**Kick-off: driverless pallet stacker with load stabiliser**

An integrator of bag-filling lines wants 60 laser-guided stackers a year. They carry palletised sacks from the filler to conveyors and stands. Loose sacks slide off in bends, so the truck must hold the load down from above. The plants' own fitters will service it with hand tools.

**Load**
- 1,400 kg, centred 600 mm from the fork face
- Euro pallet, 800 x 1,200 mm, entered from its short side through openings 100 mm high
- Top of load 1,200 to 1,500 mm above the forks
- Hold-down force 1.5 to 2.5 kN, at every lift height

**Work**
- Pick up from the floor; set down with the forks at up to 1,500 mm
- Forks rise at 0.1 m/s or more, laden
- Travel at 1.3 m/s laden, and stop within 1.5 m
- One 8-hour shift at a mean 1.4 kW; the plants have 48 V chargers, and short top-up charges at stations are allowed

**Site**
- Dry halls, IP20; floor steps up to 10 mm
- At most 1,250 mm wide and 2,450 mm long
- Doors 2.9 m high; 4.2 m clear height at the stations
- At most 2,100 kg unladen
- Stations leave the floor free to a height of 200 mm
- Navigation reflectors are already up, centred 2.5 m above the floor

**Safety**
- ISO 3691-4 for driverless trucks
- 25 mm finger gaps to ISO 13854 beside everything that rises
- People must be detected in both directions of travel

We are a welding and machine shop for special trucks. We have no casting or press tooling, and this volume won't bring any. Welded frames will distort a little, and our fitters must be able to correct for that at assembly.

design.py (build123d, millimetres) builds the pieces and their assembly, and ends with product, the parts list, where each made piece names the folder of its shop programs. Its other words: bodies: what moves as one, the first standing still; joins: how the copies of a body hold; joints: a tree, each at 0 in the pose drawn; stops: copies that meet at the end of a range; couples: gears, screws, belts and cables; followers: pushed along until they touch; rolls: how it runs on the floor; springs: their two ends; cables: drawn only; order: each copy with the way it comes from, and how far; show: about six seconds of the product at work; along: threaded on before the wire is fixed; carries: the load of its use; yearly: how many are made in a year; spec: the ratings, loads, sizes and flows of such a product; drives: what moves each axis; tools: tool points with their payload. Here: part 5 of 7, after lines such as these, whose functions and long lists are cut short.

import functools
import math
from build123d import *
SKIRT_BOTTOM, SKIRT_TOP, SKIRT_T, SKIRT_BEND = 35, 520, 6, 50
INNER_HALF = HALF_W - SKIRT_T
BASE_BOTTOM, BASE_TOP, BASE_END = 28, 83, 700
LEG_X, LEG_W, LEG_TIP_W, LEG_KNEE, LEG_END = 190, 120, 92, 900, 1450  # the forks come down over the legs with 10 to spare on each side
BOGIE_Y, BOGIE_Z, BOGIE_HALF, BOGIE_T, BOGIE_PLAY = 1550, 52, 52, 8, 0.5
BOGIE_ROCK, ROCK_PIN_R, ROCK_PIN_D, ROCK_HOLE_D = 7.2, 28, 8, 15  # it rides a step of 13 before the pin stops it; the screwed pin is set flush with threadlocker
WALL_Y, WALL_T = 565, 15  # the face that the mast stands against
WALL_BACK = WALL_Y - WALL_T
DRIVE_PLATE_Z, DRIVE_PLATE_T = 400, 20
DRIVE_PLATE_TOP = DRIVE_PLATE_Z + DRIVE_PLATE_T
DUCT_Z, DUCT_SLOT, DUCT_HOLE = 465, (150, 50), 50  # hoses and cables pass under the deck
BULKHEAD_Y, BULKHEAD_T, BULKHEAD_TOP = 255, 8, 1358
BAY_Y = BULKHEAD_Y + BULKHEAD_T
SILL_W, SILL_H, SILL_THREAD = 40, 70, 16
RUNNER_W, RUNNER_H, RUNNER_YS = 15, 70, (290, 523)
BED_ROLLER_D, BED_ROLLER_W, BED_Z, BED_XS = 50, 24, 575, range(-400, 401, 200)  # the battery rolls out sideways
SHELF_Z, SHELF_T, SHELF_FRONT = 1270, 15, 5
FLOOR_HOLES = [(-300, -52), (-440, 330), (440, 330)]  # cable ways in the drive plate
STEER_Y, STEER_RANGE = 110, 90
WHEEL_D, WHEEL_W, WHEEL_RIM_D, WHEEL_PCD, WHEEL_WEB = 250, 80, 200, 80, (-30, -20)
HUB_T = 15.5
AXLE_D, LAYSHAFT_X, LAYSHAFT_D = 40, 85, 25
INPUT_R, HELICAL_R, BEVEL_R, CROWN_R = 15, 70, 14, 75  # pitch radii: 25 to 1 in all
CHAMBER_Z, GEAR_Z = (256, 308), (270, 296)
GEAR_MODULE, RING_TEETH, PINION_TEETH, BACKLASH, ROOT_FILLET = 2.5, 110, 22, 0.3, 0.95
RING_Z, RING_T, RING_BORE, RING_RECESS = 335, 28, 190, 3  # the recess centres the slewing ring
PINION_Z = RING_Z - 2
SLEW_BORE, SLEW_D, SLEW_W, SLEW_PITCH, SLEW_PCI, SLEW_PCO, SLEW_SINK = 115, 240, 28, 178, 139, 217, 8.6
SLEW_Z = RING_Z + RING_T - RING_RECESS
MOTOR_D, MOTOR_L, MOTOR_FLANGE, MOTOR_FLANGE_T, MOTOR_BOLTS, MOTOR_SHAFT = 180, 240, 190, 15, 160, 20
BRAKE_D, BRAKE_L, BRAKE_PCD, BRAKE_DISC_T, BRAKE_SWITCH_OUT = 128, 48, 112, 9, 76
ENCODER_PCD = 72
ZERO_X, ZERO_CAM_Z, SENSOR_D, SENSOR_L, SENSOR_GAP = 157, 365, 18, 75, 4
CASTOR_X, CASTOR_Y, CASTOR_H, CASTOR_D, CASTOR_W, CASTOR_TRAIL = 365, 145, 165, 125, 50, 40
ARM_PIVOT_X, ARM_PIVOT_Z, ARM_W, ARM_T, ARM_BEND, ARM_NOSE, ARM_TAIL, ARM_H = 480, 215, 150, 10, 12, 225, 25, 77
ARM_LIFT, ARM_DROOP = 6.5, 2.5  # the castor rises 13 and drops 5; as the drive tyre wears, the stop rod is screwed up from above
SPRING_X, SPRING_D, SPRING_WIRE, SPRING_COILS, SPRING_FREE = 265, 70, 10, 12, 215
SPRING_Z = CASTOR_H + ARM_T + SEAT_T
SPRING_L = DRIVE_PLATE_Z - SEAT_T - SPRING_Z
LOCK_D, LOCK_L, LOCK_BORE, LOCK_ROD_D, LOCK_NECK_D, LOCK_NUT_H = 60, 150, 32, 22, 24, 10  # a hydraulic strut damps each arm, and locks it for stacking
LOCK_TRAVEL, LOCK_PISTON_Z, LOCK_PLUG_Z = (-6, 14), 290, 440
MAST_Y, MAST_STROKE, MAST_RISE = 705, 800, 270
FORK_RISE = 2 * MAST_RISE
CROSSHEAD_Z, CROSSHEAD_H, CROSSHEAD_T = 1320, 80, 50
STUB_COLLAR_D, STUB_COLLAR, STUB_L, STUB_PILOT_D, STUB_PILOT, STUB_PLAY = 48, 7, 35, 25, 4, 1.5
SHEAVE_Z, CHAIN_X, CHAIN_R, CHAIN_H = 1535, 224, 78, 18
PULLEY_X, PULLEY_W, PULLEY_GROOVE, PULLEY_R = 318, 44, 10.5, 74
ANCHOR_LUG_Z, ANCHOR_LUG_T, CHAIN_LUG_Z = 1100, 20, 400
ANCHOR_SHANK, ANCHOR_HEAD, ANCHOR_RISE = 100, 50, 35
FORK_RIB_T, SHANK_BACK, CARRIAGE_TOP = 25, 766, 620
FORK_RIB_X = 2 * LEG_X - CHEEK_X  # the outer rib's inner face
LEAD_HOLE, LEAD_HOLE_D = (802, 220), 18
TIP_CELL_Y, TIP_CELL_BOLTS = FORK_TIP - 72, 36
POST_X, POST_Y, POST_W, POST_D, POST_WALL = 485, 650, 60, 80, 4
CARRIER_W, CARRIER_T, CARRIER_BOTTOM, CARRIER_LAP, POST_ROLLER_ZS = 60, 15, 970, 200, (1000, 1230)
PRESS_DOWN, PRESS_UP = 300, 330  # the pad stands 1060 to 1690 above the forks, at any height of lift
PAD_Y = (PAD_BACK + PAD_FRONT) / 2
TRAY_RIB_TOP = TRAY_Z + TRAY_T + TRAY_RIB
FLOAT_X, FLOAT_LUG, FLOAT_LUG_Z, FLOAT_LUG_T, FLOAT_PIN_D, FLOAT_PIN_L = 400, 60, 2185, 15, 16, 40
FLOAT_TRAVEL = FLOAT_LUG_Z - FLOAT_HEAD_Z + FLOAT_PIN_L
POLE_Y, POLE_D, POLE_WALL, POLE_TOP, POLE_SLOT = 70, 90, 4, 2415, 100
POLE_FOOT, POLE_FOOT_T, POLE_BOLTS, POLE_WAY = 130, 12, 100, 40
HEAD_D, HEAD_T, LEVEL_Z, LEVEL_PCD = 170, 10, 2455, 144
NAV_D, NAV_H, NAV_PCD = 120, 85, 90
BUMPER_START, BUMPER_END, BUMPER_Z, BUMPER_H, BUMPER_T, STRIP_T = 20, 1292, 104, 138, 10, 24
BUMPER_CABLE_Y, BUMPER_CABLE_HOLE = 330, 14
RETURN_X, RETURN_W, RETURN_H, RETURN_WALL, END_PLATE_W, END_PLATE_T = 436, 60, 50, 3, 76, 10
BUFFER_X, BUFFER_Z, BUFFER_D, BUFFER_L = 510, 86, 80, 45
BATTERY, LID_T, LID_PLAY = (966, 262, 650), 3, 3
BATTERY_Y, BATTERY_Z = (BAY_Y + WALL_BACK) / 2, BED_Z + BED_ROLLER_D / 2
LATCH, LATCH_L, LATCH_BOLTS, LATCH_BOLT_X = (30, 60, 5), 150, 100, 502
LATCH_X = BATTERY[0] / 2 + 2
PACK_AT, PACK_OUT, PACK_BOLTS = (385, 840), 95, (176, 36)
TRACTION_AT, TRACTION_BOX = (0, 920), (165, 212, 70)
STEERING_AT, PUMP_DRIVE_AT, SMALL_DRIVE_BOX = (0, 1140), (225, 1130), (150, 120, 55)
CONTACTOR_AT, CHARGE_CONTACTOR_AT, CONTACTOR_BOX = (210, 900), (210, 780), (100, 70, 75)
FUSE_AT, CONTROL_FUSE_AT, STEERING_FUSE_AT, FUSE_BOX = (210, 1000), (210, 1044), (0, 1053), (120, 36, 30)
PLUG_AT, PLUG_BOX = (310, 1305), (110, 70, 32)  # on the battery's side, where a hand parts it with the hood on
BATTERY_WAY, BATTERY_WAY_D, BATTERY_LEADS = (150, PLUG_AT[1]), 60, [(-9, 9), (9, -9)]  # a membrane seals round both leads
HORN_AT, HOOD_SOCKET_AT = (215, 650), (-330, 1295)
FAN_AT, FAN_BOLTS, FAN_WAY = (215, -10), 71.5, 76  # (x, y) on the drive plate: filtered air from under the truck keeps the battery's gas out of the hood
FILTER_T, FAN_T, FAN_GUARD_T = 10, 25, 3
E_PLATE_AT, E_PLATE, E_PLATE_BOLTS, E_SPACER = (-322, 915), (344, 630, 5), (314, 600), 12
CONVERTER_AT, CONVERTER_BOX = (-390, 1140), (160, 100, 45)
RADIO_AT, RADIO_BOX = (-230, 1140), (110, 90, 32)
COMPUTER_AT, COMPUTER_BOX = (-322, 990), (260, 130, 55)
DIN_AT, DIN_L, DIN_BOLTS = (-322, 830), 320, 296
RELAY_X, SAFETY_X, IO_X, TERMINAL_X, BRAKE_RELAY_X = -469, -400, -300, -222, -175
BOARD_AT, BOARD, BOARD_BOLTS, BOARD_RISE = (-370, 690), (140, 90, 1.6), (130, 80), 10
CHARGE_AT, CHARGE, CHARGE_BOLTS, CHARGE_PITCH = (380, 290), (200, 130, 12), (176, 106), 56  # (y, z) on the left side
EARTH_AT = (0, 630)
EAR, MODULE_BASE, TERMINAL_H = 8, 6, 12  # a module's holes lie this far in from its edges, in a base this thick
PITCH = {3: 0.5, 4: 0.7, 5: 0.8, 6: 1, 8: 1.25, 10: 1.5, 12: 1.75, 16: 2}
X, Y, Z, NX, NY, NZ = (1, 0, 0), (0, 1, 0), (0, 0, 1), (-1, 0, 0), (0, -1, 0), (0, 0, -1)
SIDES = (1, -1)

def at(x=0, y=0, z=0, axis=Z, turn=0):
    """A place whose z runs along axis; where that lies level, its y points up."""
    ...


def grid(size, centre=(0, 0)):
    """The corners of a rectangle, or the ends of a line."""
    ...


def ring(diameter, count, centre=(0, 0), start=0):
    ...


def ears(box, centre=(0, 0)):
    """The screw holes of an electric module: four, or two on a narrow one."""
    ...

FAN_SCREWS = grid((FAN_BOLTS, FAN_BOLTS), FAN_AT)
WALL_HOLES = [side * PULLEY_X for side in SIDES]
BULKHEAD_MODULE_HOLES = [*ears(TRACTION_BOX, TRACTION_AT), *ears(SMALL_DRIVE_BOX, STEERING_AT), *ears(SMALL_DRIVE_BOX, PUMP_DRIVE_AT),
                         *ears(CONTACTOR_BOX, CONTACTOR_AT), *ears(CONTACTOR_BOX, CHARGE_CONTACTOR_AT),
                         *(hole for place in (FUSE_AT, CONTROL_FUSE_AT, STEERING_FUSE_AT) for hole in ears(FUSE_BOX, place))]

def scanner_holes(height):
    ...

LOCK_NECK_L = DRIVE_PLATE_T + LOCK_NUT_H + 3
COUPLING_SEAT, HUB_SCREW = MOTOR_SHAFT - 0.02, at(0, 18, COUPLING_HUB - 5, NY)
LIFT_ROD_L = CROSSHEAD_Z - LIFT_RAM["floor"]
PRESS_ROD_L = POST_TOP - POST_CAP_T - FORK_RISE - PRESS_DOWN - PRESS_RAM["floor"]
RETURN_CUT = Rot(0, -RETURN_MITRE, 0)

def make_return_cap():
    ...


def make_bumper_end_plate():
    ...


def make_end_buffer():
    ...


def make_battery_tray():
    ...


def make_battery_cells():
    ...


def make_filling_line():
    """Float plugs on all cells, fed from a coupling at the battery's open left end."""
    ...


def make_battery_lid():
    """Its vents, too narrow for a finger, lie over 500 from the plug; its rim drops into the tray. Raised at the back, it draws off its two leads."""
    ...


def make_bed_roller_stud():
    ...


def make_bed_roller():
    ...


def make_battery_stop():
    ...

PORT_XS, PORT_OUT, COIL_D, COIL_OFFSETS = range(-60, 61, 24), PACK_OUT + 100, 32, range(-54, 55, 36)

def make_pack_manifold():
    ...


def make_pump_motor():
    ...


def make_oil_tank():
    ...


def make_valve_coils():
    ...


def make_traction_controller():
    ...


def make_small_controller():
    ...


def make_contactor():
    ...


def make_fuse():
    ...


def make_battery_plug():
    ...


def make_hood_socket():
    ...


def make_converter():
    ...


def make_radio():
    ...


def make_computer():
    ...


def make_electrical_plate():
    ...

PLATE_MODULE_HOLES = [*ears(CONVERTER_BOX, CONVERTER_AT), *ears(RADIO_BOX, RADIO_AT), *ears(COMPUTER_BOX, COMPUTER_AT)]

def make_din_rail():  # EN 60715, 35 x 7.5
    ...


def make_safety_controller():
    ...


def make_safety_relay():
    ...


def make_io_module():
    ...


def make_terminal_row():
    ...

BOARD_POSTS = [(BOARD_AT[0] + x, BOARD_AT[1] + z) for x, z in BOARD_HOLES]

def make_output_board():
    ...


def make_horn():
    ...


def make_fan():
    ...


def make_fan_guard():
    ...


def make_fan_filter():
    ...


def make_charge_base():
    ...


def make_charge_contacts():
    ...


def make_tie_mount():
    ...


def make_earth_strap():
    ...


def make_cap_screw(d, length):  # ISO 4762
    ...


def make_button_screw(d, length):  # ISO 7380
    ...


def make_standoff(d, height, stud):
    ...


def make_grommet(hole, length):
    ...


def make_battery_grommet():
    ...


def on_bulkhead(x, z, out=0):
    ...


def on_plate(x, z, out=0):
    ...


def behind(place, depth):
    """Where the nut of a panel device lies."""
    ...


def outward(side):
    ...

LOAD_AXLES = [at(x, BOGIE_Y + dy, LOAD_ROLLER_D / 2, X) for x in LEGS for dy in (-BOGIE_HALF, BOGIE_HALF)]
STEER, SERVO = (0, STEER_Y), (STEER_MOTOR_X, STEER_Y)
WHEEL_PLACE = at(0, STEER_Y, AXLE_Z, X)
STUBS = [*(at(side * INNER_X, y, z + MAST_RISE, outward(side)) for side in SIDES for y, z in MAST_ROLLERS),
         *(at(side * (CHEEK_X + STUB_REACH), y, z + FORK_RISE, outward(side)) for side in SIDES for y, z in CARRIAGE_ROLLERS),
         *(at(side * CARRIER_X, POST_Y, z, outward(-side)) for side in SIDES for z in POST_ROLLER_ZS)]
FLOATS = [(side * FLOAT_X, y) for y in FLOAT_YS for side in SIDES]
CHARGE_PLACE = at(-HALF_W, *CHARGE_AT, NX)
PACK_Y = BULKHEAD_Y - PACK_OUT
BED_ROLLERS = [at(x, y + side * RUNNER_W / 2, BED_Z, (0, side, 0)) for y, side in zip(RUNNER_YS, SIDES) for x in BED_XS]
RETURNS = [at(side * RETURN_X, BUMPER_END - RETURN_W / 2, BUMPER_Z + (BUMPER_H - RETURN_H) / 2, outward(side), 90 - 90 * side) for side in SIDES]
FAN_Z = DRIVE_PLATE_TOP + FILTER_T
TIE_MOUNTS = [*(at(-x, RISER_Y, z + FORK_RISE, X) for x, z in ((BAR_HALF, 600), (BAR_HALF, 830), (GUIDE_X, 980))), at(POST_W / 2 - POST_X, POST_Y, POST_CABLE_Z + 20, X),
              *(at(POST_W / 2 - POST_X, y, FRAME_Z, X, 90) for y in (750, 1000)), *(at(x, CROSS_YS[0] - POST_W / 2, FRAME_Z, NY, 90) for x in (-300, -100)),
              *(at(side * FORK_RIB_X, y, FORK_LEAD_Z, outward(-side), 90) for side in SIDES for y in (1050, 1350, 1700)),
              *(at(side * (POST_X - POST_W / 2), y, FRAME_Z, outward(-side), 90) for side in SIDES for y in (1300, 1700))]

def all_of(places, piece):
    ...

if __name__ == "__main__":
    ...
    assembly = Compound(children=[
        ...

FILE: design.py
        *all_of([behind(p * RETURN_CUT, 0) for p in RETURNS], make_return_cap()),  # Return cap
        *all_of([at(side * BUFFER_X, BUMPER_END, BUMPER_Z, Y) for side in SIDES], make_bumper_end_plate()),  # Bumper end plate
        *all_of([at(side * BUFFER_X, BUMPER_END + END_PLATE_T, BUFFER_Z, Y) for side in SIDES], make_end_buffer()),  # End buffer

        at(0, BATTERY_Y, BATTERY_Z) * make_battery_tray(),  # Battery tray-1
        at(0, BATTERY_Y, BATTERY_Z) * make_battery_cells(),  # Battery cells-1
        at(0, BATTERY_Y, BATTERY_Z) * make_filling_line(),  # Filling line-1
        at(0, BATTERY_Y, BATTERY_Z + BATTERY[2]) * make_battery_lid(),  # Battery lid-1
        *all_of(BED_ROLLERS, make_bed_roller_stud()),  # Bed roller stud
        *all_of(BED_ROLLERS, make_bed_roller()),  # Bed roller
        *all_of([at(side * LATCH_X, BATTERY_Y + side * LATCH_L / 2, SKIRT_TOP + SILL_H, (0, -side, 0)) for side in SIDES], make_battery_stop()),  # Battery stop
        *all_of([at(x, y, SKIRT_TOP + SILL_H + LATCH[2]) for x, y in grid((2 * LATCH_BOLT_X, LATCH_BOLTS), (0, BATTERY_Y))], make_cap_screw(8, 16)),  # Battery stop screw
        on_bulkhead(*PACK_AT) * make_pack_manifold(),  # Pump manifold-1
        at(PACK_AT[0], PACK_Y, PACK_AT[1] + 40) * make_pump_motor(),  # Pump motor-1
        at(PACK_AT[0], PACK_Y, PACK_AT[1] - 40, NZ) * make_oil_tank(),  # Oil tank-1
        at(PACK_AT[0], BULKHEAD_Y - PORT_OUT, PACK_AT[1] + 30) * make_valve_coils(),  # Valve coils-1
        *all_of([on_bulkhead(*p, 12) for p in grid(PACK_BOLTS, PACK_AT)], make_cap_screw(8, 20)),  # Power pack screw
        on_bulkhead(*TRACTION_AT) * make_traction_controller(),  # Traction controller-1
        on_bulkhead(*STEERING_AT) * make_small_controller(),  # Steering controller-1
        on_bulkhead(*PUMP_DRIVE_AT) * make_small_controller(),  # Pump controller-1
        on_bulkhead(*CONTACTOR_AT) * make_contactor(),  # Line contactor-1
        on_bulkhead(*CHARGE_CONTACTOR_AT) * make_contactor(),  # Charging contactor-1
        on_bulkhead(*FUSE_AT) * make_fuse(),  # Main fuse-1
        on_bulkhead(*CONTROL_FUSE_AT) * make_fuse(),  # Control fuse-1
        on_bulkhead(*STEERING_FUSE_AT) * make_fuse(),  # Steering fuse-1
        at(PLUG_AT[0], BAY_Y, PLUG_AT[1], Y) * make_battery_plug(),  # Battery plug-1
        on_bulkhead(*HOOD_SOCKET_AT) * make_hood_socket(),  # Hood socket-1
        *all_of([*(at(x, BAY_Y + MODULE_BASE, z, Y) for x, z in ears(PLUG_BOX, PLUG_AT)), *(on_bulkhead(*p, MODULE_BASE) for p in ears(PLUG_BOX, HOOD_SOCKET_AT))], make_cap_screw(6, 12)),  # Plug screw
        on_bulkhead(*HORN_AT) * make_horn(),  # Horn-1
        *all_of([on_bulkhead(*p, MODULE_BASE) for p in (*BULKHEAD_MODULE_HOLES, HORN_AT)], make_cap_screw(6, 12)),  # Module screw
        at(*FAN_AT, DRIVE_PLATE_TOP) * make_fan_filter(),  # Fan filter-1
        at(*FAN_AT, FAN_Z) * make_fan(),  # Fan-1
        at(*FAN_AT, FAN_Z + FAN_T) * make_fan_guard(),  # Fan guard-1
        *all_of([at(x, y, FAN_Z + FAN_T + FAN_GUARD_T) for x, y in FAN_SCREWS], make_cap_screw(4, 45)),  # Fan screw

        *all_of([on_bulkhead(*p) for p in grid(E_PLATE_BOLTS, E_PLATE_AT)], make_standoff(6, E_SPACER, 8)),  # Plate standoff
        on_bulkhead(0, 0, E_SPACER) * make_electrical_plate(),  # Electrical plate-1
        *all_of([on_plate(*p) for p in grid(E_PLATE_BOLTS, E_PLATE_AT)], make_cap_screw(6, 12)),  # Plate screw
        on_plate(*CONVERTER_AT) * make_converter(),  # Converter-1
        on_plate(*RADIO_AT) * make_radio(),  # Radio-1
        on_plate(*COMPUTER_AT) * make_computer(),  # Vehicle computer-1
        *all_of([on_plate(*p, MODULE_BASE) for p in PLATE_MODULE_HOLES], make_cap_screw(4, 12)),  # Small module screw
        on_plate(*DIN_AT) * make_din_rail(),  # DIN rail-1
        *all_of([on_plate(*p, 1) for p in grid((DIN_BOLTS, 0), DIN_AT)], make_button_screw(4, 8)),  # Rail screw
        on_plate(SAFETY_X, DIN_AT[1]) * make_safety_controller(),  # Safety controller-1
        on_plate(RELAY_X, DIN_AT[1]) * make_safety_relay(),  # Safety relay-1
        on_plate(BRAKE_RELAY_X, DIN_AT[1]) * make_safety_relay(),  # Brake relay-1
        on_plate(IO_X, DIN_AT[1]) * make_io_module(),  # Input module-1
        on_plate(TERMINAL_X, DIN_AT[1]) * make_terminal_row(),  # Terminal row-1
        *all_of([on_plate(*p) for p in BOARD_POSTS], make_standoff(3, BOARD_RISE, 6)),  # Board standoff
        on_plate(*BOARD_AT, BOARD_RISE) * make_output_board(),  # Output board-1
        *all_of([on_plate(*p, BOARD_RISE + BOARD[2]) for p in BOARD_POSTS], make_cap_screw(3, 6)),  # Board screw
        CHARGE_PLACE * make_charge_base(),  # Charging block-1
        CHARGE_PLACE * Pos(0, 0, CHARGE[2]) * make_charge_contacts(),  # Charging contacts-1
        *all_of([CHARGE_PLACE * Pos(x, y, CHARGE[2]) for x, y in grid(CHARGE_BOLTS)], make_button_screw(6, 20)),  # Charging block screw
        *all_of([*(at(x, y, DRIVE_PLATE_TOP) for x, y in FLOOR_HOLES), *(at(x, WALL_BACK, DUCT_Z, NY) for x in WALL_HOLES)], make_grommet(DUCT_HOLE, WALL_T)),  # Duct grommet
        on_bulkhead(*BATTERY_WAY) * make_battery_grommet(),  # Battery lead grommet-1
        *all_of([at(0, POLE_Y, SHELF_Z, NZ), at(0, POLE_Y, POLE_TOP + HEAD_T)], make_grommet(POLE_WAY, HEAD_T)),  # Pole grommet
        *all_of([at(side * INNER_HALF, BUMPER_CABLE_Y, BUMPER_Z, outward(-side)) for side in SIDES], make_grommet(BUMPER_CABLE_HOLE, SKIRT_T)),  # Bumper lead grommet
        *all_of([at(side * FORK_RIB_X, LEAD_HOLE[0], LEAD_HOLE[1] + FORK_RISE, outward(-side)) for side in SIDES], make_grommet(LEAD_HOLE_D, FORK_RIB_T)),  # Fork lead grommet
        *all_of(TIE_MOUNTS, make_tie_mount()),  # Tie mount
        at(*EARTH_AT, BASE_BOTTOM) * make_earth_strap(),  # Earth strap-1
        at(*EARTH_AT, BASE_BOTTOM - 2, NZ) * make_cap_screw(8, 16),  # Earth strap screw-1
    ])


def copies(name, *numbers):
    return [f"{name}-{k}" for k in numbers]


def first(name, count):
    return copies(name, *range(1, count + 1))


def each(*names):
    return [f"{name}-1" for name in names]


def made(material, finish, *names, **more):
    return {name: {"folder": name.lower().replace(" ", "_"), "material": material, "finish": finish, **more} for name in names}


def standard(size, *names, **more):
    return {name: {"bought": size, **more} for name in names}


def part(material, finish, grams, *threads, **more):
    return {"material": material, "finish": finish, "grams": grams, **({"threads": [t for group in threads for t in group]} if threads else {}), **more}


def unit(sold_as, parts):
    return {name: {"bought": sold_as, **entry} for name, entry in parts.items()}


def bought(name, sold_as, *entry, **more):
    return unit(sold_as, {name: part(*entry, **more)})


def thread(d, length, *places, pitch=None, male=False):
    """Threads that run from each place along its z."""
    return [{"male": male, "d": d, "pitch": pitch or PITCH[d], "from": list(p.position), "to": list((p * Pos(0, 0, length)).position)} for p in places or [at()]]


def panel_thread(d):
    return thread(d, 18, at(axis=NZ), pitch=1.5 if d > 20 else 1, male=True)


def joined(kind, these, those):
    """Each of these with one of those; a shorter list is spread evenly over the longer."""
    these, those = ([v] if isinstance(v, str) else v for v in (these, those))
    count = max(len(these), len(those))
    return [[these[k * len(these) // count], those[k * len(those) // count], kind] for k in range(count)]


def put(names, way=None, travel=None, **more):
    return {"put": [names] if isinstance(names, str) else names, **({"from": list(way), "travel": travel} if way else {}), **more}


def put_along(names, places, travel):
    """Each copy comes in along the z of its place."""
    return [put(name, place.z_axis.direction, travel) for name, place in zip(names, places)]


def group(name, steps, *how, **more):
    return [{"group": name, "steps": steps}, put("@" + name, *how, **more)]


def hinge(name, on, place, axis, **more):
    return {"name": name, "type": "hinge", "on": on, "moves": name, "at": list(place), "axis": list(axis), **more}


def slide(name, on, place, travel, **more):
    return {"name": name, "type": "slide", "on": on, "moves": name, "at": list(place), "axis": list(Z), "range": travel, **more}


S235, S355, C45, CRMO, ALU = "mild steel S235", "structural steel S355", "steel C45", "alloy steel 42CrMo4", "aluminium 5052-H32"
YELLOW, CHARCOAL, BLACK, GREY, POLE_GREY = "#e8b800 paint", "#3a3e3e paint", "#1e2324 paint", "#a2a6a8 paint", "#555560 paint"
HANDS = ("right", "left")
GEARBOX = "helical-bevel wheel drive gearbox 25:1, 750 N m, wheel load 1650 kg"
POWER_PACK = ("hydraulic power pack with DC motor 48 V 3 kW, pump 8.5 l/min, reliefs at 18 and 3 MPa, 5 l tank, pressure-compensated proportional lowering valve, "
              "pressure-reducing valve, four coils 24 V 20 W")

pieces = {
    **made(S355, CHARCOAL, "Base frame", "Wheel cheek"),
    **made(S235, CHARCOAL, "Drive plate", threads=[*thread(12, DRIVE_PLATE_T, *(at(side * SPRING_X, CASTOR_Y) for side in SIDES)), *thread(SENSOR_D, DRIVE_PLATE_T, at(ZERO_X, STEER_Y), pitch=1)]),
    **made(S235, CHARCOAL, "Rear wall", "Skirt", "Deck", "Runner", "Pole rib", "Pole shelf", "Hood tab", "Front scanner plate", "Rear scanner plate", "Castor lug", "Castor arm",
           "Spring seat", "Coupler plate", "Jack post", "Jack pad", "Scanner cheek"),
    **made(S235, YELLOW, "Bulkhead", "Sill", "Stabiliser post", "Roller carrier", "Guide hook", "Post cap", "Stabiliser arm", "Arm cap", "Cross rail", "Float lug", "Pad tray", "Tray rib", "Float boss",
           "Slot cover"),
    **made(S235, BLACK, "Portal upright", "Guide guard", "Portal beam", "Beam cap", "Lifting pad", "Battery stop", "Battery guide", "Cylinder stay"),
    **made(S355, BLACK, "Guide rail", "Outer rail", "Mast foot", "Mast web", "Lower tie", "Upper tie", "Anchor lug", "Stay lug", "Inner rail", "Inner tie", "Crosshead", "Mast top plate",
           "Carriage cheek", "Fork rib", "Heel tube", "Fork blade", "Fork nose", "Carriage bar", "Carriage side", "Guide fin", "Guide foot", "Cylinder lug", "Chain lug", "Roller stub", "Carriage stub", "Sheave stub"),
    **made(S355, "zinc steel", "Bogie plate", "Motor adaptor"),
    **made(S235, "zinc steel", "Foot shim", "Scanner carrier"),
    **made(CRMO, "blackened steel", "Roller axle", "Bogie pin", "Castor pin", "Steering pinion"),
    **made(C45, "blackened steel", "Ring gear", "Chain sheave"),
    **made("spring steel", "blackened steel", "Castor spring", "Float spring"),
    **made("acetal (POM)", "#b4b4ac plastic", "Thrust pad", "Cable pulley"),
    **made("foam", "#202424 foam", "Pad foam"),
    **made("ABS", "#e8b800 plastic", "Hood"),
    **made("ABS", "#46464a plastic", "Crown"),
    **made(ALU, "#e4e4e0 paint", "Control panel"),
    **made(ALU, "aluminium", "Electrical plate"),
    **made(ALU, POLE_GREY, "Levelling plate"),
    **made(S235, POLE_GREY, "Pole", "Pole foot", "Pole head"),
    **made(S235, GREY, "Scanner shield", "Scanner chin"),
    **made(S235, "#70726c paint", "Bumper rail", "Bumper return", "Return cap", "Bumper end plate", "Bumper brace", "Bumper foot"),
    **made("FR4", "green", "Output board"),

    **unit("polyurethane load roller 80 x 54 for two 6204 bearings, 700 kg", {"Load roller hub": part("steel", "steel", 550), "Load roller tread": part("polyurethane", "#b8702c plastic", 140)}),
    **standard("BEARING 6204", "Load bearing inner ring", "Load bearing outer ring", "Pulley bearing inner ring", "Pulley bearing outer ring"),
    **unit("ball bearing 6207-2RS, 35 x 72 x 17", {"Sheave bearing inner ring": part("bearing steel", "ground steel", 90), "Sheave bearing outer ring": part("bearing steel", "ground steel", 200)}),
    **unit("mast guide roller bearing 40 x 77.7 x 23, sealed, static 31 kN", {"Guide roller inner ring": part("bearing steel", "ground steel", 160), "Guide roller": part("bearing steel", "ground steel", 420)}),
    **unit("shaft circlip DIN 471 20 x 1.2, groove 19 x 1.3", dict.fromkeys(("Castor circlip", "Pulley circlip"), part("spring steel", "blackened spring steel", 1.3))),
    **bought("Sheave circlip", "shaft circlip DIN 471 35 x 1.5, groove 33 x 1.6", "spring steel", "blackened spring steel", 4),
    **bought("Roller circlip", "shaft circlip DIN 471 40 x 1.75, groove 37.5 x 1.85", "spring steel", "blackened spring steel", 6),
    **bought("Pulley bore circlip", "bore circlip DIN 472 47 x 1.75, groove 49.5 x 1.85", "spring steel", "blackened spring steel", 7),
    **bought("Pad shim", "shim ring 16 x 22 x 0.5, steel, DIN 988", "steel", "steel", 0.7),
    **bought("Sheave bore circlip", "bore circlip DIN 472 72 x 2.5, groove 75 x 2.65", "spring steel", "blackened spring steel", 20),
    **bought("Arm bush", "flanged composite bush 20 x 23 x 11.5, flange 30", "bronze", "bronze", 12),
    **bought("Float bush", "flanged composite bush 20 x 23 x 16.5, flange 30", "bronze", "bronze", 16),
    **bought("Float pin", "shoulder screw 16 x 40, M12, ISO 7379, 12.9", "steel", "blackened steel", 110, thread(12, 14, at(z=-4, axis=NZ), male=True)),
    **bought("Stop nut", "lock nut M12 with captive washer 36", "steel", "zinc steel", 32, thread(12, 14)),
    **unit("heavy-duty swivel castor, top plate 140 x 110, 125 x 50 polyurethane, 500 kg",
           {"Castor plate": part("steel", "zinc steel", 1350), "Castor fork": part("steel", "zinc steel", 1300), "Castor wheel": part("polyurethane on cast iron", "#b8702c plastic", 1700)}),
    **unit("self-contained hydraulic damper and lock 32 x 20, 15 kN, with return spring and a seat valve that is shut without current, coil 24 V 8 W", {
        "Castor lock": part("steel", "zinc steel", 2300, thread(LOCK_NECK_D, LOCK_NECK_L, pitch=1.5, male=True)), "Castor lock plunger": part("steel, hard chromed", "chrome", 520)}),
    **bought("Castor lock nut", "thin nut M24 x 1.5", "steel", "zinc steel", 50, thread(LOCK_NECK_D, LOCK_NUT_H, pitch=1.5)),
    **unit(GEARBOX, {
        "Gearbox housing": part("ductile iron", "#4a5058 paint", 24000, thread(8, 22, *(at(x, y, RING_Z, NZ) for x, y in ring(SLEW_PCO, 12, start=15)))),
        "Gearbox input": part("hardened steel", "ground steel", 720), "Gearbox layshaft": part("hardened steel", "ground steel", 3500),
        "Gearbox axle": part("hardened steel", "ground steel", 4600, thread(12, HUB_T, *(at(x, y, WHEEL_WEB[1]) for x, y in ring(WHEEL_PCD, 5)))),
        "Axle bearing": part("bearing steel", "ground steel", 430), "Axle seal": part("rubber NBR", "black rubber", 35)}),
    **unit("curved-tooth coupling size 24, bores 20 with keyways, 20 N m rated, 60 N m peak", {"Coupling hub": part("steel", "steel", 160, thread(5, 8, HUB_SCREW)), "Coupling sleeve": part("PA6", "#e0dcc8 plastic", 40)}),
    **unit("polyurethane drive wheel 250 x 80, five holes on 80, 1650 kg", {"Drive rim": part("steel", "#4a5058 paint", 5500), "Drive tyre": part("polyurethane", "#b8702c plastic", 1700)}),
    **unit("bolted crossed roller bearing 115 x 240 x 28, static 135 kN", {
        "Slewing outer ring": part("bearing steel", "ground steel", 3971),
        "Slewing inner ring": part("bearing steel", "ground steel", 2829, thread(8, SLEW_W, *(at(x, y) for x, y in ring(SLEW_PCI, 12))))}),
    **unit("AC traction motor 48 V 2.5 kW, 2900 rpm, 8 N m rated, 20 N m peak, with temperature sensor", {
        "Traction stator": part("aluminium and steel", "aluminium", 17000, thread(6, 16, *(at(x, y, MOTOR_L, NZ) for x, y in ring(BRAKE_PCD, 3, start=90)))),
        "Traction rotor": part("steel", "steel", 7500)}),
    **unit("spring-applied brake 16 N m, 24 V 30 W, bore 20, 128 x 48, with release monitoring", {
        "Brake body": part("steel", "zinc steel", 2400, thread(4, 12, *(at(x, y, BRAKE_L, NZ) for x, y in ring(ENCODER_PCD, 2, start=90)))), "Brake disc": part("friction lining", "dark grey plastic", 300)}),
    **bought("Wheel encoder", "hollow-shaft incremental encoder 58 mm, 24 V 1 W, 1024 pulses, two separate outputs", "aluminium", "black paint", 250),
    **unit("servo gear motor 48 V 0.4 kW, 2500 rpm, planetary 50:1, 55 N m rated, 90 N m peak, two-channel absolute encoder", {
        "Steering motor": part("aluminium and steel", "black paint", 6200), "Steering shaft": part("steel", "ground steel", 1100, thread(8, 24, at(z=PINION_Z - DRIVE_PLATE_TOP)))}),
    **bought("Pinion washer", "shaft end washer 8.4 x 30 x 3", "steel", "zinc steel", 15),
    **bought("Proximity switch", "inductive proximity switch M18 x 1, 8 mm, 24 V 0.3 W", "brass", "nickel", 70, thread(SENSOR_D, SENSOR_L, pitch=1, male=True)),
    **bought("Switch nut", "lock nut M18 x 1", "brass", "nickel", 8, thread(SENSOR_D, 4, pitch=1)),
    **bought("Chain anchor", "leaf chain anchor bolt M16 x 100 with pin, for BL634", "alloy steel", "blackened steel", 320, thread(16, ANCHOR_SHANK, at(axis=NZ), male=True)),
    **unit("hydraulic cylinder 40/30 x 800, single acting, with burst valve, G3/8, 200 bar", {
        "Lift cylinder barrel": part("steel", "black paint", 6000, thread(12, 28)),
        "Lift cylinder rod": part("steel, hard chromed", "chrome", 5000, thread(12, 28, at(z=LIFT_ROD_L, axis=NZ)))}),
    **unit("hydraulic cylinder 32/25 x 630, double acting, with burst valve and spherical eye 12, G1/4, 200 bar", {
        "Stabiliser cylinder barrel": part("steel", "black paint", 4000),
        "Stabiliser cylinder rod": part("steel, hard chromed", "chrome", 4700, thread(10, 28, at(z=PRESS_ROD_L, axis=NZ)))}),
    **bought("Height encoder", "draw-wire encoder 2 m, absolute, two channels, CANopen, 24 V 2 W", "aluminium", "aluminium", 700),
    **bought("Stabiliser encoder", "draw-wire encoder 2 m, absolute, 4 to 20 mA, 24 V 2 W", "aluminium", "aluminium", 700),
    **bought("Line clamp", "triple hose clamp for 10 mm lines, with spacer", "PA6", "black plastic", 110),
    **bought("Fork photocell", "photocell with background suppression, 24 V 0.5 W", "zinc", "#2858a0 paint", 90, thread(5, 14, *(at(x, y, 0, NZ) for x, y in grid((TIP_CELL_BOLTS, 0))))),
    **bought("Pallet sensor", "photocell, diffuse, 50 mm, 24 V 0.5 W", "PBT-GF30", "#2858a0 plastic", 45),
    **bought("Junction box", "sensor junction box, four M12 ports, IP67", "PBT-GF30", "black plastic", 220),

    **bought("Display", "operator display 6.2 inch, CANopen, 24 V 6 W", "glass and ABS", "#30343a plastic", 480),
    **bought("Key switch", "panel key switch 22 mm, 3 positions, 60 V 3 A", "PA6", "black plastic", 70, panel_thread(22)),
    **{name: bought(name, "lit push button 22 mm, 24 V, 1 NO + 1 NC", "PA6", f"{colour} plastic", 45, panel_thread(22))[name] for name, colour in
       (("Halt button", "#7a2840"), ("Reset button", "#5890d0"), ("Start button", "#68b098"), ("Mode button", "#b8b8b0"), ("Release button", "#28282c"))},
    **bought("Menu button", "push button 16 mm, 24 V, 1 NO", "PA6", "black plastic", 14, panel_thread(16)),
    **bought("Pendant socket", "panel socket M16, 8 pins, for the hand controller", "brass", "dark grey paint", 25, panel_thread(16)),
    **bought("Amber lamp", "LED signal lamp 22 mm, oval lens 64 x 42, amber, 24 V 1 W", "PC", "#ffe070 plastic", 35, panel_thread(22)),
    **bought("Red lamp", "LED signal lamp 22 mm, oval lens 64 x 42, red, 24 V 1 W", "PC", "#a83010 plastic", 35, panel_thread(22)),
    **bought("Marker lamp", "LED signal lamp 22 mm, lens 32, orange, 24 V 0.5 W", "PC", "#c04c10 plastic", 22, panel_thread(22)),
    **bought("Emergency stop", "emergency stop button 22 mm, 60 mm head, twist release, 2 NC", "PA6", "#c02828 plastic", 80, panel_thread(22)),
    **bought("Aerial", "Wi-Fi stub aerial 2.4 GHz, M16 panel mount", "ASA", "#d8d8c8 plastic", 60, panel_thread(16)),
    **bought("Hood box", "terminal box 110 x 70 x 35 with cable glands", "ABS", "grey plastic", 160),
    **bought("Hood socket", "keyed modular connector, 24 pins and a coaxial insert, 60 V 10 A, mated pair", "PBT-GF30", "grey plastic", 260),
    **bought("Ring nut", "ring nut M22 x 1.5", "PA6", "black plastic", 2, thread(22, 5, pitch=1.5)),
    **bought("Small ring nut", "ring nut M16 x 1", "brass", "nickel", 4, thread(16, 4, pitch=1)),
    **bought("Data coupler", "infrared data coupler, 8 bit, 24 V 2 W", "PC", "#401818 plastic", 130),
    **unit("laser navigation scanner 360 degrees with status beacon, 24 V 25 W", {
        "Navigation scanner": part("aluminium", POLE_GREY, 1900, thread(6, 14, *(at(x, y) for x, y in ring(NAV_PCD, 3, start=30)))), "Scanner beacon": part("PC", "#a86878 plastic", 40)}),
    **bought("Flasher", "LED flasher 90 x 30, amber, 24 V 2 W", "PC", "#d89c30 plastic", 35),
    **unit("safety laser scanner 190 degrees, 4 m field, 24 V 19 W", {
        "Safety scanner": part("aluminium", "#d8c030 paint", 2600, thread(6, 14, *(at(x, y) for x, y in scanner_holes(0)))),
        "Scanner window": part("PC", "black plastic", 350)}),
    **bought("Scanner spring", "die spring ISO 10243, 20 x 10 x 25 free, 216 N/mm, fitted at 20", "spring steel", "#b02820 paint", 22),
    **bought("Bumper strip", "pressure-sensitive safety strip 132 x 24 x 1272, self-adhesive, 8k2, 24 V", "rubber EPDM", "#7c7e76 rubber", 2800),
    **bought("End buffer", "rubber buffer 80 x 45 with stud M10", "rubber NR", "black rubber", 290, thread(10, END_PLATE_T, at(axis=NZ), male=True)),

    **unit("lead-acid traction battery 48 V 258 Ah, 24 cells 3 PzB in a steel tray with a vented lid, central filling line and level indicator", {
        "Battery tray": part("steel", "#16181a paint", 75000), "Battery cells": part("lead and PP", "black plastic", 372000), "Battery lid": part("PP", "black plastic", 700),
        "Filling line": part("PP and PVC", "#3060b0 plastic", 450)}),
    **unit("stud track roller 50 x 24, sealed ball bearings, stud M12, 3 kN", {
        "Bed roller stud": part("steel", "zinc steel", 80, thread(12, RUNNER_W, at(axis=NZ), male=True)), "Bed roller": part("bearing steel", "zinc steel", 290)}),
    **unit(POWER_PACK, {"Pump manifold": part("aluminium", "aluminium", 6000), "Pump motor": part("steel", "black paint", 13000), "Oil tank": part("HDPE", "#e0dcc8 plastic", 5200),
                        "Valve coils": part("copper and steel", "black plastic", 1100)}),
    **bought("Traction controller", "AC motor controller 48 V 250 A, CANopen, key input with precharge, safe torque off, brake output", "aluminium", "#24282c plastic", 2800),
    **bought("Steering controller", "servo controller 48 V 30 A, CANopen, key input with precharge, safe torque off", "aluminium", "#24282c plastic", 900),
    **bought("Pump controller", "DC pump controller 48 V 150 A, CANopen, key input with precharge, safe torque off", "aluminium", "#24282c plastic", 1100),
    **bought("Line contactor", "line contactor 48 V 250 A with mirror contact, coil 24 V 12 W", "PBT-GF30", "#b89858 plastic", 750),
    **bought("Charging contactor", "contactor 48 V 150 A, coil 24 V 12 W", "PBT-GF30", "#b89858 plastic", 700),
    **{name: bought(name, f"fuse {amps} A 80 V in covered holder", "PBT-GF30", "#e0dcd0 plastic", 150)[name] for name, amps in (("Main fuse", 200), ("Control fuse", 15), ("Steering fuse", 30))},
    **bought("Battery plug", "battery connector 175 A, keyed for 48 V, mated pair", "PC", "#3060b0 plastic", 380),
    **bought("Horn", "disc horn 24 V 36 W", "steel", "#b89850 paint", 260),
    **bought("Fan", "axial fan 80 x 80 x 25, 24 V 2 W, 64 m3/h", "PBT-GF30", "black plastic", 85),
    **bought("Fan guard", "finger guard for an 80 mm fan", "PA6", "black plastic", 10),
    **bought("Fan filter", "filter cassette with mat for an 80 mm fan", "PA6", "black plastic", 25),
    **bought("Converter", "DC converter 48 V to 24 V, 400 W, fused", "aluminium", "aluminium", 950),
    **bought("Radio", "Wi-Fi client, 24 V 4 W", "aluminium", "#405878 paint", 300),
    **bought("Vehicle computer", "AGV vehicle controller, CAN and Ethernet, 24 V 15 W", "aluminium", "#30507c paint", 1700),
    **bought("DIN rail", "DIN rail 35 x 7.5 x 320", "steel", "zinc steel", 110),
    **bought("Safety controller", "two-channel safety controller with DIN rail clip, 24 V 8 W", "PC", "#e0c020 plastic", 600),
    **{name: bought(name, "safety relay 22.5 wide with DIN rail clip, two force-guided contacts in series, 24 V 6 A, feedback contact", "PC", "#e0c020 plastic", 170)[name]
       for name in ("Safety relay", "Brake relay")},
    **bought("Input module", "CANopen input and output module with DIN rail clip, 24 V 3 W", "PC", "light grey plastic", 280),
    **bought("Terminal row", "fused terminal block, 12 ways, with DIN rail clip, 24 V 20 A", "PA6", "grey plastic", 180),
    **bought("Plate standoff", "male-female hexagon standoff M6 x 12 + 8", "steel", "zinc steel", 8, thread(6, 8, at(axis=NZ), male=True), thread(6, E_SPACER - 3, at(z=E_SPACER, axis=NZ))),
    **bought("Board standoff", "male-female hexagon standoff M3 x 10 + 6", "brass", "brass", 2, thread(3, 6, at(axis=NZ), male=True), thread(3, BOARD_RISE - 3, at(z=BOARD_RISE, axis=NZ))),
    **unit("charging connector, two poles, 48 V 100 A", {"Charging block": part("PBT-GF30", "black plastic", 480), "Charging contacts": part("copper", "copper", 420)}),
    **{name: bought(name, f"push-in cable grommet for a {hole} mm hole", "rubber EPDM", "black rubber", grams)[name] for name, hole, grams in
       (("Duct grommet", DUCT_HOLE, 7), ("Pole grommet", POLE_WAY, 4), ("Bumper lead grommet", BUMPER_CABLE_HOLE, 1), ("Fork lead grommet", LEAD_HOLE_D, 3))},
    **bought("Battery lead grommet", f"push-in membrane grommet for a {BATTERY_WAY_D} mm hole", "rubber EPDM", "black rubber", 12),
    **bought("Tie mount", "bonded cable tie mount 20 x 16 with its tie", "PA6", "black plastic", 1),
    **bought("Earth strap", "antistatic earthing strap", "rubber CR", "black rubber", 12),
    **bought("Hood seal", "self-adhesive EPDM sponge strip 12 x 15", "foam", "#202424 foam", 35),
    **bought("Cover seal", "self-adhesive EPDM sponge strip 15 x 6", "foam", "#202424 foam", 3),
    **bought("Tie shim", "slotted machine shim 50 x 50, slot 17, pack of 3", "steel", "blackened steel", 46),

    **standard("ISO4762 M3x6", "Board screw"),
    **standard("ISO4762 M4x10", "Coupler screw"),
    **standard("ISO4762 M4x12", "Encoder screw", "Small module screw"),
    **standard("ISO4762 M4x25", "Pallet sensor screw"),
    **standard("ISO4762 M4x45", "Fan screw"),
    **standard("ISO4762 M5x16", "Junction box screw"),
    **standard("ISO4762 M6x12", "Module screw", "Plate screw", "Plug screw"),
    **standard("ISO4762 M6x16", "Height encoder screw", "Bumper screw", "Chin screw"),
    **standard("ISO4762 M6x20", "Navigation scanner screw", "Scanner screw"),
    **standard("ISO4762 M6x60", "Brake screw"),
    **standard("ISO4762 M6x80", "Line clamp screw"),
    **standard("ISO4762 M8x16", "Battery stop screw", "Earth strap screw"),
    **standard("ISO4762 M8x20", "Pinion screw", "Stay screw", "Power pack screw"),
    **standard("ISO4762 M8x25", "Steering motor screw"),
    **standard("ISO4762 M8x35", "Tilt pivot screw"),
    **standard("ISO4762 M8x40", "Tilt screw"),
    **standard("ISO4762 M8x60", "Ring gear screw"),
    **standard("ISO4762 M10x25", "Pole screw", "Bumper foot screw"),
    **standard("ISO4762 M10x30", "Motor screw"),
    **standard("ISO4762 M12x45", "Guide foot screw"),
    **standard("ISO4762 M12x100", "Crosshead screw"),
    **standard("ISO7380 M3x8", "Display screw"),
    **standard("ISO7380 M4x8", "Rail screw"),
    **standard("ISO7380 M4x10", "Flasher screw"),
    **standard("ISO7380 M4x16", "Trim screw"),
    **standard("ISO7380 M5x8", "Shield screw"),
    **standard("ISO7380 M6x10", "Cover screw"),
    **standard("ISO7380 M6x12", "Coupler plate screw", "Hood screw"),
    **standard("ISO7380 M6x20", "Charging block screw"),
    **standard("ISO10642 M5x16", "Photocell screw"),
    **standard("ISO10642 M8x50", "Slewing screw"),
    **standard("ISO10642 M10x30", "Post cap screw"),
    **standard("ISO10642 M12x80", "Cylinder foot screw"),
    **standard("ISO4026 M5x8", "Coupling screw"),
    **standard("ISO4026 M5x16", "Bogie pin screw"),
    **standard("ISO4026 M8x16", "Rock pin"),
    **standard("ISO4017 M6x60", "Levelling screw"),
    **standard("ISO4017 M10x20", "Castor bolt"),
    **standard("ISO4017 M12x25", "Wheel bolt"),
    **standard("ISO4017 M12x45-10.9", "Tie bolt"),  # tightened to 120 N m, on bare faces
    **standard("ISO4017 M16x45-10.9", "Beam bolt"),  # tightened to 300 N m, on bare faces
    **standard("ISO4017 M16x50", "Foot bolt"),
    **standard("ISO10511 M4", "Trim nut"),
    **standard("ISO7040 M12", "Guide foot nut"),
    **standard("ISO4032 M6", "Levelling nut"),
    **standard("ISO4032 M12", "Stop rod nut"),
    **standard("ISO4032 M16", "Anchor nut"),
    **standard("ISO7089 M4", "Trim washer"),
    **bought("Hood sleeve", "compression limiter 6.2 x 9 x 3.8", "steel", "zinc steel", 1),
    **bought("Hood washer", "large washer ISO 7093, 6.4 x 18 x 1.6", "steel", "zinc steel", 3),
    **standard("ISO7089 M16", "Float washer"),
    **bought("Tie washer", "thick washer DIN 7349, 13 x 30 x 6", "steel", "blackened steel", 27),
    **unit("thick washer DIN 7349, 17 x 40 x 6", dict.fromkeys(("Foot washer", "Beam washer"), part("steel", "blackened steel", 48))),
    **standard("ROD M12x300", "Stop rod"),
    **made(S355, BLACK, "Foot gusset"),
}


STUB_NAMES = [*first("Roller stub", 4), *first("Carriage stub", 4), *copies("Roller stub", 5, 6, 7, 8)]


def stub_set(start):
    return [*STUB_NAMES[start - 1:start + 3], *(name for piece in ("Guide roller inner ring", "Roller circlip", "Pad shim", "Thrust pad") for name in copies(piece, *range(start, start + 4)))]


bodies = {
    "chassis": [],
    "steering": [*each("Gearbox housing", "Axle seal", "Ring gear", "Slewing outer ring"), *first("Axle bearing", 2), *first("Ring gear screw", 12)],
    "drive wheel": [*each("Gearbox axle", "Drive rim", "Drive tyre"), *first("Wheel bolt", 5)],
    "layshaft": each("Gearbox layshaft"),
    "traction rotor": [*each("Gearbox input", "Coupling sleeve", "Traction rotor", "Brake disc"), *first("Coupling hub", 2), *first("Coupling screw", 2)],
    "steering pinion": each("Steering shaft", "Steering pinion", "Pinion washer", "Pinion screw"),
    "mast": [*first("Inner rail", 2), *each("Inner tie", "Crosshead", "Mast top plate"), *stub_set(1), *first("Sheave stub", 2), *first("Sheave bearing inner ring", 4), *first("Sheave circlip", 2),
             *first("Pulley bearing inner ring", 2), *first("Pulley circlip", 2), *first("Lift cylinder rod", 2), *first("Crosshead screw", 2)],
    "forks": [*(name for piece in ("Carriage cheek", "Fork rib", "Heel tube", "Carriage bar", "Carriage side", "Guide rail", "Guide fin", "Guide foot", "Guide foot screw", "Guide foot nut", "Stabiliser cylinder barrel",
                                   "Chain lug", "Fork blade", "Fork photocell", "Fork lead grommet", "Junction box", "Pallet sensor screw") for name in first(piece, 2)),
              *stub_set(5), *first("Cylinder lug", 4), *first("Fork nose", 4), *first("Photocell screw", 4), *first("Junction box screw", 4), *each("Pallet sensor", "Stabiliser encoder"), *copies("Height encoder screw", 3, 4),
              *copies("Chain anchor", 3, 4), *copies("Anchor nut", 3, 4, 7, 8, 11, 12), *copies("Line clamp", 3, 4), *copies("Line clamp screw", 5, 6, 7, 8), *copies("Tie mount", 1, 2, 3, *range(9, 15))],
    "stabiliser": [*(name for piece in ("Stabiliser post", "Roller carrier", "Post cap", "Post cap screw", "Stabiliser arm", "Arm cap", "Cross rail", "Stabiliser cylinder rod") for name in first(piece, 2)),
                   *stub_set(9), *first("Guide hook", 4), *(name for piece in ("Pad shim", "Thrust pad") for name in copies(piece, *range(13, 17))),
                   *first("Float lug", 4), *first("Float bush", 4), *copies("Proximity switch", *range(2, 6)), *copies("Switch nut", *range(2, 10)),
                   "Junction box-3", *copies("Junction box screw", 5, 6), *copies("Tie mount", *range(4, 9), *range(15, 19))],
    "pad": [*each("Pad tray", "Pad foam"), *first("Tray rib", 2), *(name for piece in ("Float boss", "Float pin", "Float washer", "Float spring") for name in first(piece, 4))],
    **{f"bed roller {k}": copies("Bed roller", k) for k in range(1, 11)},
    **{f"guide roller {k}": copies("Guide roller", k) for k in range(1, 13)},
    **{f"load roller {k}": [f"Load roller hub-{k}", f"Load roller tread-{k}", *copies("Load bearing outer ring", 2 * k - 1, 2 * k)] for k in range(1, 5)},
}
joints = [
    hinge("steering", "chassis", (*STEER, SLEW_Z), Z, range=[-STEER_RANGE, STEER_RANGE]),
    hinge("drive wheel", "steering", WHEEL_PLACE.position, X),
    hinge("layshaft", "steering", (LAYSHAFT_X, STEER_Y, GEAR_Z[0]), Z),
    hinge("traction rotor", "steering", (*STEER, GEAR_Z[1]), Z),  # the rotor runs in the stator on the chassis, and only the gearbox input in the steered housing
    hinge("steering pinion", "chassis", (*SERVO, PINION_Z), Z),
    slide("mast", "chassis", (0, MAST_Y, CROSSHEAD_Z + MAST_RISE), [-MAST_RISE, MAST_STROKE - MAST_RISE]),
    slide("forks", "mast", (0, MAST_Y, CHAIN_LUG_Z + FORK_RISE), [-MAST_RISE, MAST_STROKE - MAST_RISE]),
    slide("stabiliser", "forks", (0, POST_Y, POST_ROLLER_ZS[1]), [-PRESS_DOWN, PRESS_UP]),
    slide("pad", "stabiliser", (0, PAD_Y, FLOAT_LUG_Z), [0, FLOAT_TRAVEL]),
    *(hinge(f"guide roller {k + 1}", ("mast", "forks", "stabiliser")[k // 4], (stub * Pos(0, 0, STUB_COLLAR)).position, X) for k, stub in enumerate(STUBS)),
    *(hinge(f"bed roller {k}", "chassis", (place * Pos(0, 0, BED_ROLLER_W / 2)).position, Y) for k, place in enumerate(BED_ROLLERS, 1)),
]
stops = [
    {"joint": "mast", "at": -MAST_RISE, "between": each("Lift cylinder rod", "Lift cylinder barrel")},
    {"joint": "mast", "at": MAST_STROKE - MAST_RISE, "between": each("Lift cylinder rod", "Lift cylinder barrel")},
    {"joint": "stabiliser", "at": -PRESS_DOWN, "between": each("Stabiliser cylinder rod", "Stabiliser cylinder barrel")},
    {"joint": "stabiliser", "at": PRESS_UP, "between": each("Stabiliser cylinder rod", "Stabiliser cylinder barrel")},
    {"joint": "pad", "at": 0, "between": each("Float washer", "Float bush")},
    {"joint": "pad", "at": FLOAT_TRAVEL, "between": each("Float boss", "Float bush")},
]
springs = [{"copy": f"Float spring-{k + 1}", "from": ["pad", [x, y, TRAY_RIB_TOP]], "to": ["stabiliser", [x, y, FLOAT_LUG_Z]]} for k, (x, y) in enumerate(FLOATS)]

for k, (hand, side) in enumerate(zip(HANDS, SIDES), 1):
    two, four = (2 * k - 1, 2 * k), range(4 * k - 3, 4 * k + 1)
    bodies |= {
        f"{hand} bogie": [*copies("Bogie plate", *two), *copies("Roller axle", *two), *copies("Load bearing inner ring", *four)],
        f"{hand} castor arm": [f"Castor arm-{k}", f"Spring seat-{k}", f"Castor plate-{k}", *copies("Arm bush", *two), *copies("Castor bolt", *four)],
        f"{hand} castor lock": [f"Castor lock plunger-{k}"],
        f"{hand} castor": [f"Castor fork-{k}"],
        f"{hand} castor wheel": [f"Castor wheel-{k}"],
        f"{hand} sheave": [f"Chain sheave-{k}", f"Sheave bore circlip-{k}", *copies("Sheave bearing outer ring", *two)],
        f"{hand} pulley": [f"Cable pulley-{k}", f"Pulley bearing outer ring-{k}", f"Pulley bore circlip-{k}"],
    }
    joints += [  # bogie and castor arm follow a rough floor; with both castors fully up, their springs still leave over 5 kN on the drive wheel
        hinge(f"{hand} bogie", "chassis", (side * LEG_X, BOGIE_Y, BOGIE_Z), X, range=[-BOGIE_ROCK, BOGIE_ROCK], holds_by="load"),
        *(hinge(f"load roller {n}", f"{hand} bogie", LOAD_AXLES[n - 1].position, X) for n in two),
        hinge(f"{hand} castor arm", "chassis", (side * ARM_PIVOT_X, CASTOR_Y, ARM_PIVOT_Z), (0, side, 0), range=[-ARM_DROOP, ARM_LIFT]),
        slide(f"{hand} castor lock", "chassis", (side * CASTOR_X, CASTOR_Y, LOCK_PISTON_Z), list(LOCK_TRAVEL)),
        hinge(f"{hand} castor", f"{hand} castor arm", (side * CASTOR_X, CASTOR_Y, CASTOR_H - 20), Z),
        hinge(f"{hand} castor wheel", f"{hand} castor", (side * CASTOR_X, CASTOR_Y + CASTOR_TRAIL, CASTOR_D / 2), X),
        hinge(f"{hand} sheave", "mast", (side * CHAIN_X, MAST_Y, SHEAVE_Z + MAST_RISE), X),
        hinge(f"{hand} pulley", "mast", (side * PULLEY_X, MAST_Y, SHEAVE_Z + MAST_RISE), X),
    ]
    stops += [
        *({"joint": f"{hand} bogie", "at": end * BOGIE_ROCK, "between": [f"Bogie plate-{2 * k}", f"Rock pin-{2 * k}"]} for end in SIDES),
        {"joint": f"{hand} castor arm", "at": ARM_LIFT, "between": [f"Spring seat-{k}", f"Stop nut-{k}"]},
        {"joint": f"{hand} castor arm", "at": -ARM_DROOP, "between": [f"Castor arm-{k}", f"Stop nut-{k + 2}"]},
        *({"joint": f"{hand} castor lock", "at": end, "between": [f"Castor lock plunger-{k}", f"Castor lock-{k}"]} for end in LOCK_TRAVEL),
    ]
    springs.append({"copy": f"Castor spring-{k}", "from": [f"{hand} castor arm", [side * SPRING_X, CASTOR_Y, SPRING_Z]], "to": ["chassis", [side * SPRING_X, CASTOR_Y, SPRING_Z + SPRING_L]]})

followers = [{"joint": f"{hand} castor lock", "between": [f"Castor lock plunger-{k}", f"Castor arm-{k}"], "toward": -1} for k, hand in enumerate(HANDS, 1)]
couples = [
    {"follows": "layshaft", "drive": "drive wheel", "ratio": -CROWN_R / BEVEL_R, "between": each("Gearbox layshaft", "Gearbox axle"), "unit": True},
    {"follows": "traction rotor", "drive": "layshaft", "ratio": -HELICAL_R / INPUT_R, "between": each("Gearbox input", "Gearbox layshaft"), "unit": True},
    {"follows": "steering pinion", "drive": "steering", "ratio": -RING_TEETH / PINION_TEETH, "between": each("Steering pinion", "Ring gear")},
    {"follows": "forks", "drive": "mast", "ratio": 1, "cable": True},
]

# All welds are MAG fillet welds, stitched along the beam cap and the guards; screws without a lock nut are set with medium-strength threadlocker
joins = [
    *joined("weld", [*first("Wheel cheek", 4), *each("Rear wall", "Skirt", "Rear scanner plate")], "Base frame-1"),
    *joined("weld", [*each("Rear wall", "Drive plate", "Deck"), *first("Castor lug", 4), *first("Guide guard", 2), *first("Jack post", 2)], "Skirt-1"),
    *joined("weld", [*each("Drive plate", "Deck"), *first("Portal upright", 2)], "Rear wall-1"),
    *joined("weld", ["Front scanner plate-1", *first("Scanner cheek", 2), *first("Jack post", 2), *copies("Spring seat", 3, 4), *first("Pole rib", 2)], "Drive plate-1"),
    *joined("weld", first("Scanner cheek", 2), "Front scanner plate-1"),
    *joined("weld", first("Jack pad", 2), first("Jack post", 2)),
    *joined("weld", ["Bulkhead-1", *first("Sill", 2), *first("Runner", 2)], "Deck-1"),
    *joined("weld", [*first("Sill", 2), *first("Pole rib", 2), "Pole shelf-1", *first("Hood tab", 4), *copies("Battery guide", 1, 3)], "Bulkhead-1"),
    *joined("weld", first("Pole rib", 2), "Pole shelf-1"),
    *joined("weld", first("Guide guard", 2), first("Portal upright", 2)),
    *joined("weld", "Battery guide-2", first("Portal upright", 2)),
    *joined("weld", [*first("Portal upright", 2), "Beam cap-1"], "Portal beam-1"),
    *joined("weld", first("Lifting pad", 2) * 2, [*first("Portal upright", 2), "Beam cap-1", "Beam cap-1"]),
    *joined("weld", first("Spring seat", 2), first("Castor arm", 2)),
    *joined("weld", [*first("Mast foot", 2), *first("Mast web", 4), *first("Anchor lug", 2), *first("Stay lug", 2)], first("Outer rail", 2) * 5),
    *joined("weld", first("Mast web", 4), each("Lower tie", "Upper tie")),
    *joined("weld", first("Foot gusset", 2) * 3, [*first("Outer rail", 2), *first("Mast foot", 2), *first("Mast web", 2)]),
    *(join for tie in each("Inner tie", "Crosshead", "Mast top plate") for join in joined("weld", tie, first("Inner rail", 2))),
    *joined("weld", first("Sheave stub", 2), first("Inner rail", 2)),
    *joined("weld", STUB_NAMES, [*first("Inner rail", 2), *first("Carriage cheek", 2), *first("Roller carrier", 2)]),
    *(join for bar in first("Carriage bar", 2) for join in joined("weld", bar, [*first("Carriage cheek", 2), *first("Fork rib", 2), *first("Carriage side", 2)])),
    *joined("weld", [*first("Carriage side", 2), *first("Guide fin", 2), *first("Guide foot", 2)], first("Guide rail", 2) * 3),
    *joined("weld", first("Cylinder lug", 4), first("Guide foot", 2)),
    *joined("weld", first("Heel tube", 2) * 2, [*first("Carriage cheek", 2), *first("Fork rib", 2)]),
    *joined("weld", first("Guide hook", 4), first("Roller carrier", 2)),
    *joined("weld", first("Fork nose", 4), first("Fork blade", 2)),
    *joined("weld", first("Fork nose", 4), ["Fork rib-1", *first("Carriage cheek", 2), "Fork rib-2"]),
    *(join for across in ("Chain lug", "Fork blade") for rib in ("Carriage cheek", "Fork rib") for join in joined("weld", first(across, 2), first(rib, 2))),
    *joined("weld", [*first("Post cap", 2), *first("Stabiliser arm", 2), *first("Roller carrier", 2)], first("Stabiliser post", 2) * 3),
    *joined("weld", first("Arm cap", 2), first("Stabiliser arm", 2)),
    *joined("weld", first("Cross rail", 2), first("Stabiliser arm", 2) * 2),
    *joined("weld", first("Float lug", 4), first("Cross rail", 2)),
    *joined("weld", first("Tray rib", 2), "Pad tray-1"),
    *joined("weld", first("Float boss", 4), first("Tray rib", 2)),
    *joined("weld", each("Pole foot", "Pole head"), "Pole-1"),
    *joined("weld", [*first("Bumper return", 2), *first("Bumper end plate", 2), *first("Bumper brace", 2)], first("Bumper rail", 2) * 3),
    *joined("weld", first("Bumper foot", 2), first("Bumper brace", 2)),
    *joined("weld", first("Return cap", 2), first("Bumper return", 2)),
    *joined("press", first("Load bearing inner ring", 8), first("Roller axle", 4)),
    *joined("press", first("Load bearing outer ring", 8), first("Load roller hub", 4)),
    *joined("press", first("Arm bush", 4), first("Castor arm", 2)),
    *joined("press", first("Guide roller inner ring", 12), STUB_NAMES),
    *joined("press", first("Thrust pad", 16), [*STUB_NAMES, *first("Guide hook", 4)]),
    *joined("press", first("Sheave bearing inner ring", 4), first("Sheave stub", 2)),
    *joined("press", first("Sheave bearing outer ring", 4), first("Chain sheave", 2)),
    *joined("press", first("Pulley bearing inner ring", 2), first("Sheave stub", 2)),
    *joined("press", first("Pulley bearing outer ring", 2), first("Cable pulley", 2)),
    *joined("press", first("Float bush", 4), first("Float lug", 4)),
    *joined("press", first("Duct grommet", 5), ["Drive plate-1"] * 3 + ["Rear wall-1"] * 2),  # grommets hold by their ribs
    *joined("press", ["Battery lead grommet-1", *first("Pole grommet", 2), *first("Bumper lead grommet", 2)], each("Bulkhead", "Pole shelf", "Pole head", "Skirt", "Skirt")),
    *joined("press", first("Fork lead grommet", 2), first("Fork rib", 2)),
    *joined("press", "Brake disc-1", "Traction rotor-1"),  # it slides on, and a key drives it
    *joined("snap", first("Castor circlip", 4), first("Castor pin", 2)),
    *joined("snap", first("Roller circlip", 12), STUB_NAMES),
    *joined("snap", [*first("Sheave circlip", 2), *first("Pulley circlip", 2)], first("Sheave stub", 2) * 2),
    *joined("snap", first("Sheave bore circlip", 2), first("Chain sheave", 2)),
    *joined("snap", first("Pulley bore circlip", 2), first("Cable pulley", 2)),
    *joined("glue", "Pad foam-1", "Pad tray-1"),
    *joined("glue", first("Tie mount", 18), [*copies("Carriage side", 2, 2), *copies("Guide rail", 2), "Stabiliser post-2", *copies("Stabiliser arm", 2, 2), *copies("Cross rail", 1, 1),
                                             *copies("Fork rib", 1, 1, 1, 2, 2, 2), *copies("Stabiliser arm", 1, 1, 2, 2)]),
    *joined("glue", "Hood box-1", "Hood-1"),
    *joined("glue", first("Hood seal", 2), "Bulkhead-1"),
    *joined("glue", first("Cover seal", 2), "Slot cover-1"),
    *joined("glue", first("Bumper strip", 2), first("Bumper rail", 2)),
    *joined("clamp", each("Safety relay", "Brake relay", "Safety controller", "Input module", "Terminal row"), "DIN rail-1"),
]


# Order of assembly
def roller_steps(start):
    """Rollers, circlips, shims and thrust pads go onto four welded stubs."""
    steps = []
    for k in range(start, start + 4):
        way = STUBS[k - 1].z_axis.direction
        steps += [put([f"Guide roller inner ring-{k}", f"Guide roller-{k}"], way, 40), *(put(f"{name}-{k}", way, 15) for name in ("Roller circlip", "Pad shim", "Thrust pad"))]
    return steps


def stub_steps(start):
    return put_along(STUB_NAMES[start - 1:start + 3], STUBS[start - 1:], 20)


def sideways(name, travel):
    """The right copy comes from the right, the left from the left."""
    return [put(f"{name}-{k}", outward(side), travel) for k, side in enumerate(SIDES, 1)]


def anchor_steps(*numbers):
    return [step for k in numbers for step in (*group(f"anchor {k}", [put(f"Chain anchor-{k}"), put(f"Anchor nut-{k}", NZ, 100)], Z, 80), put(f"Anchor nut-{k + 4}", NZ, 50), put(f"Anchor nut-{k + 8}", NZ, 40))]
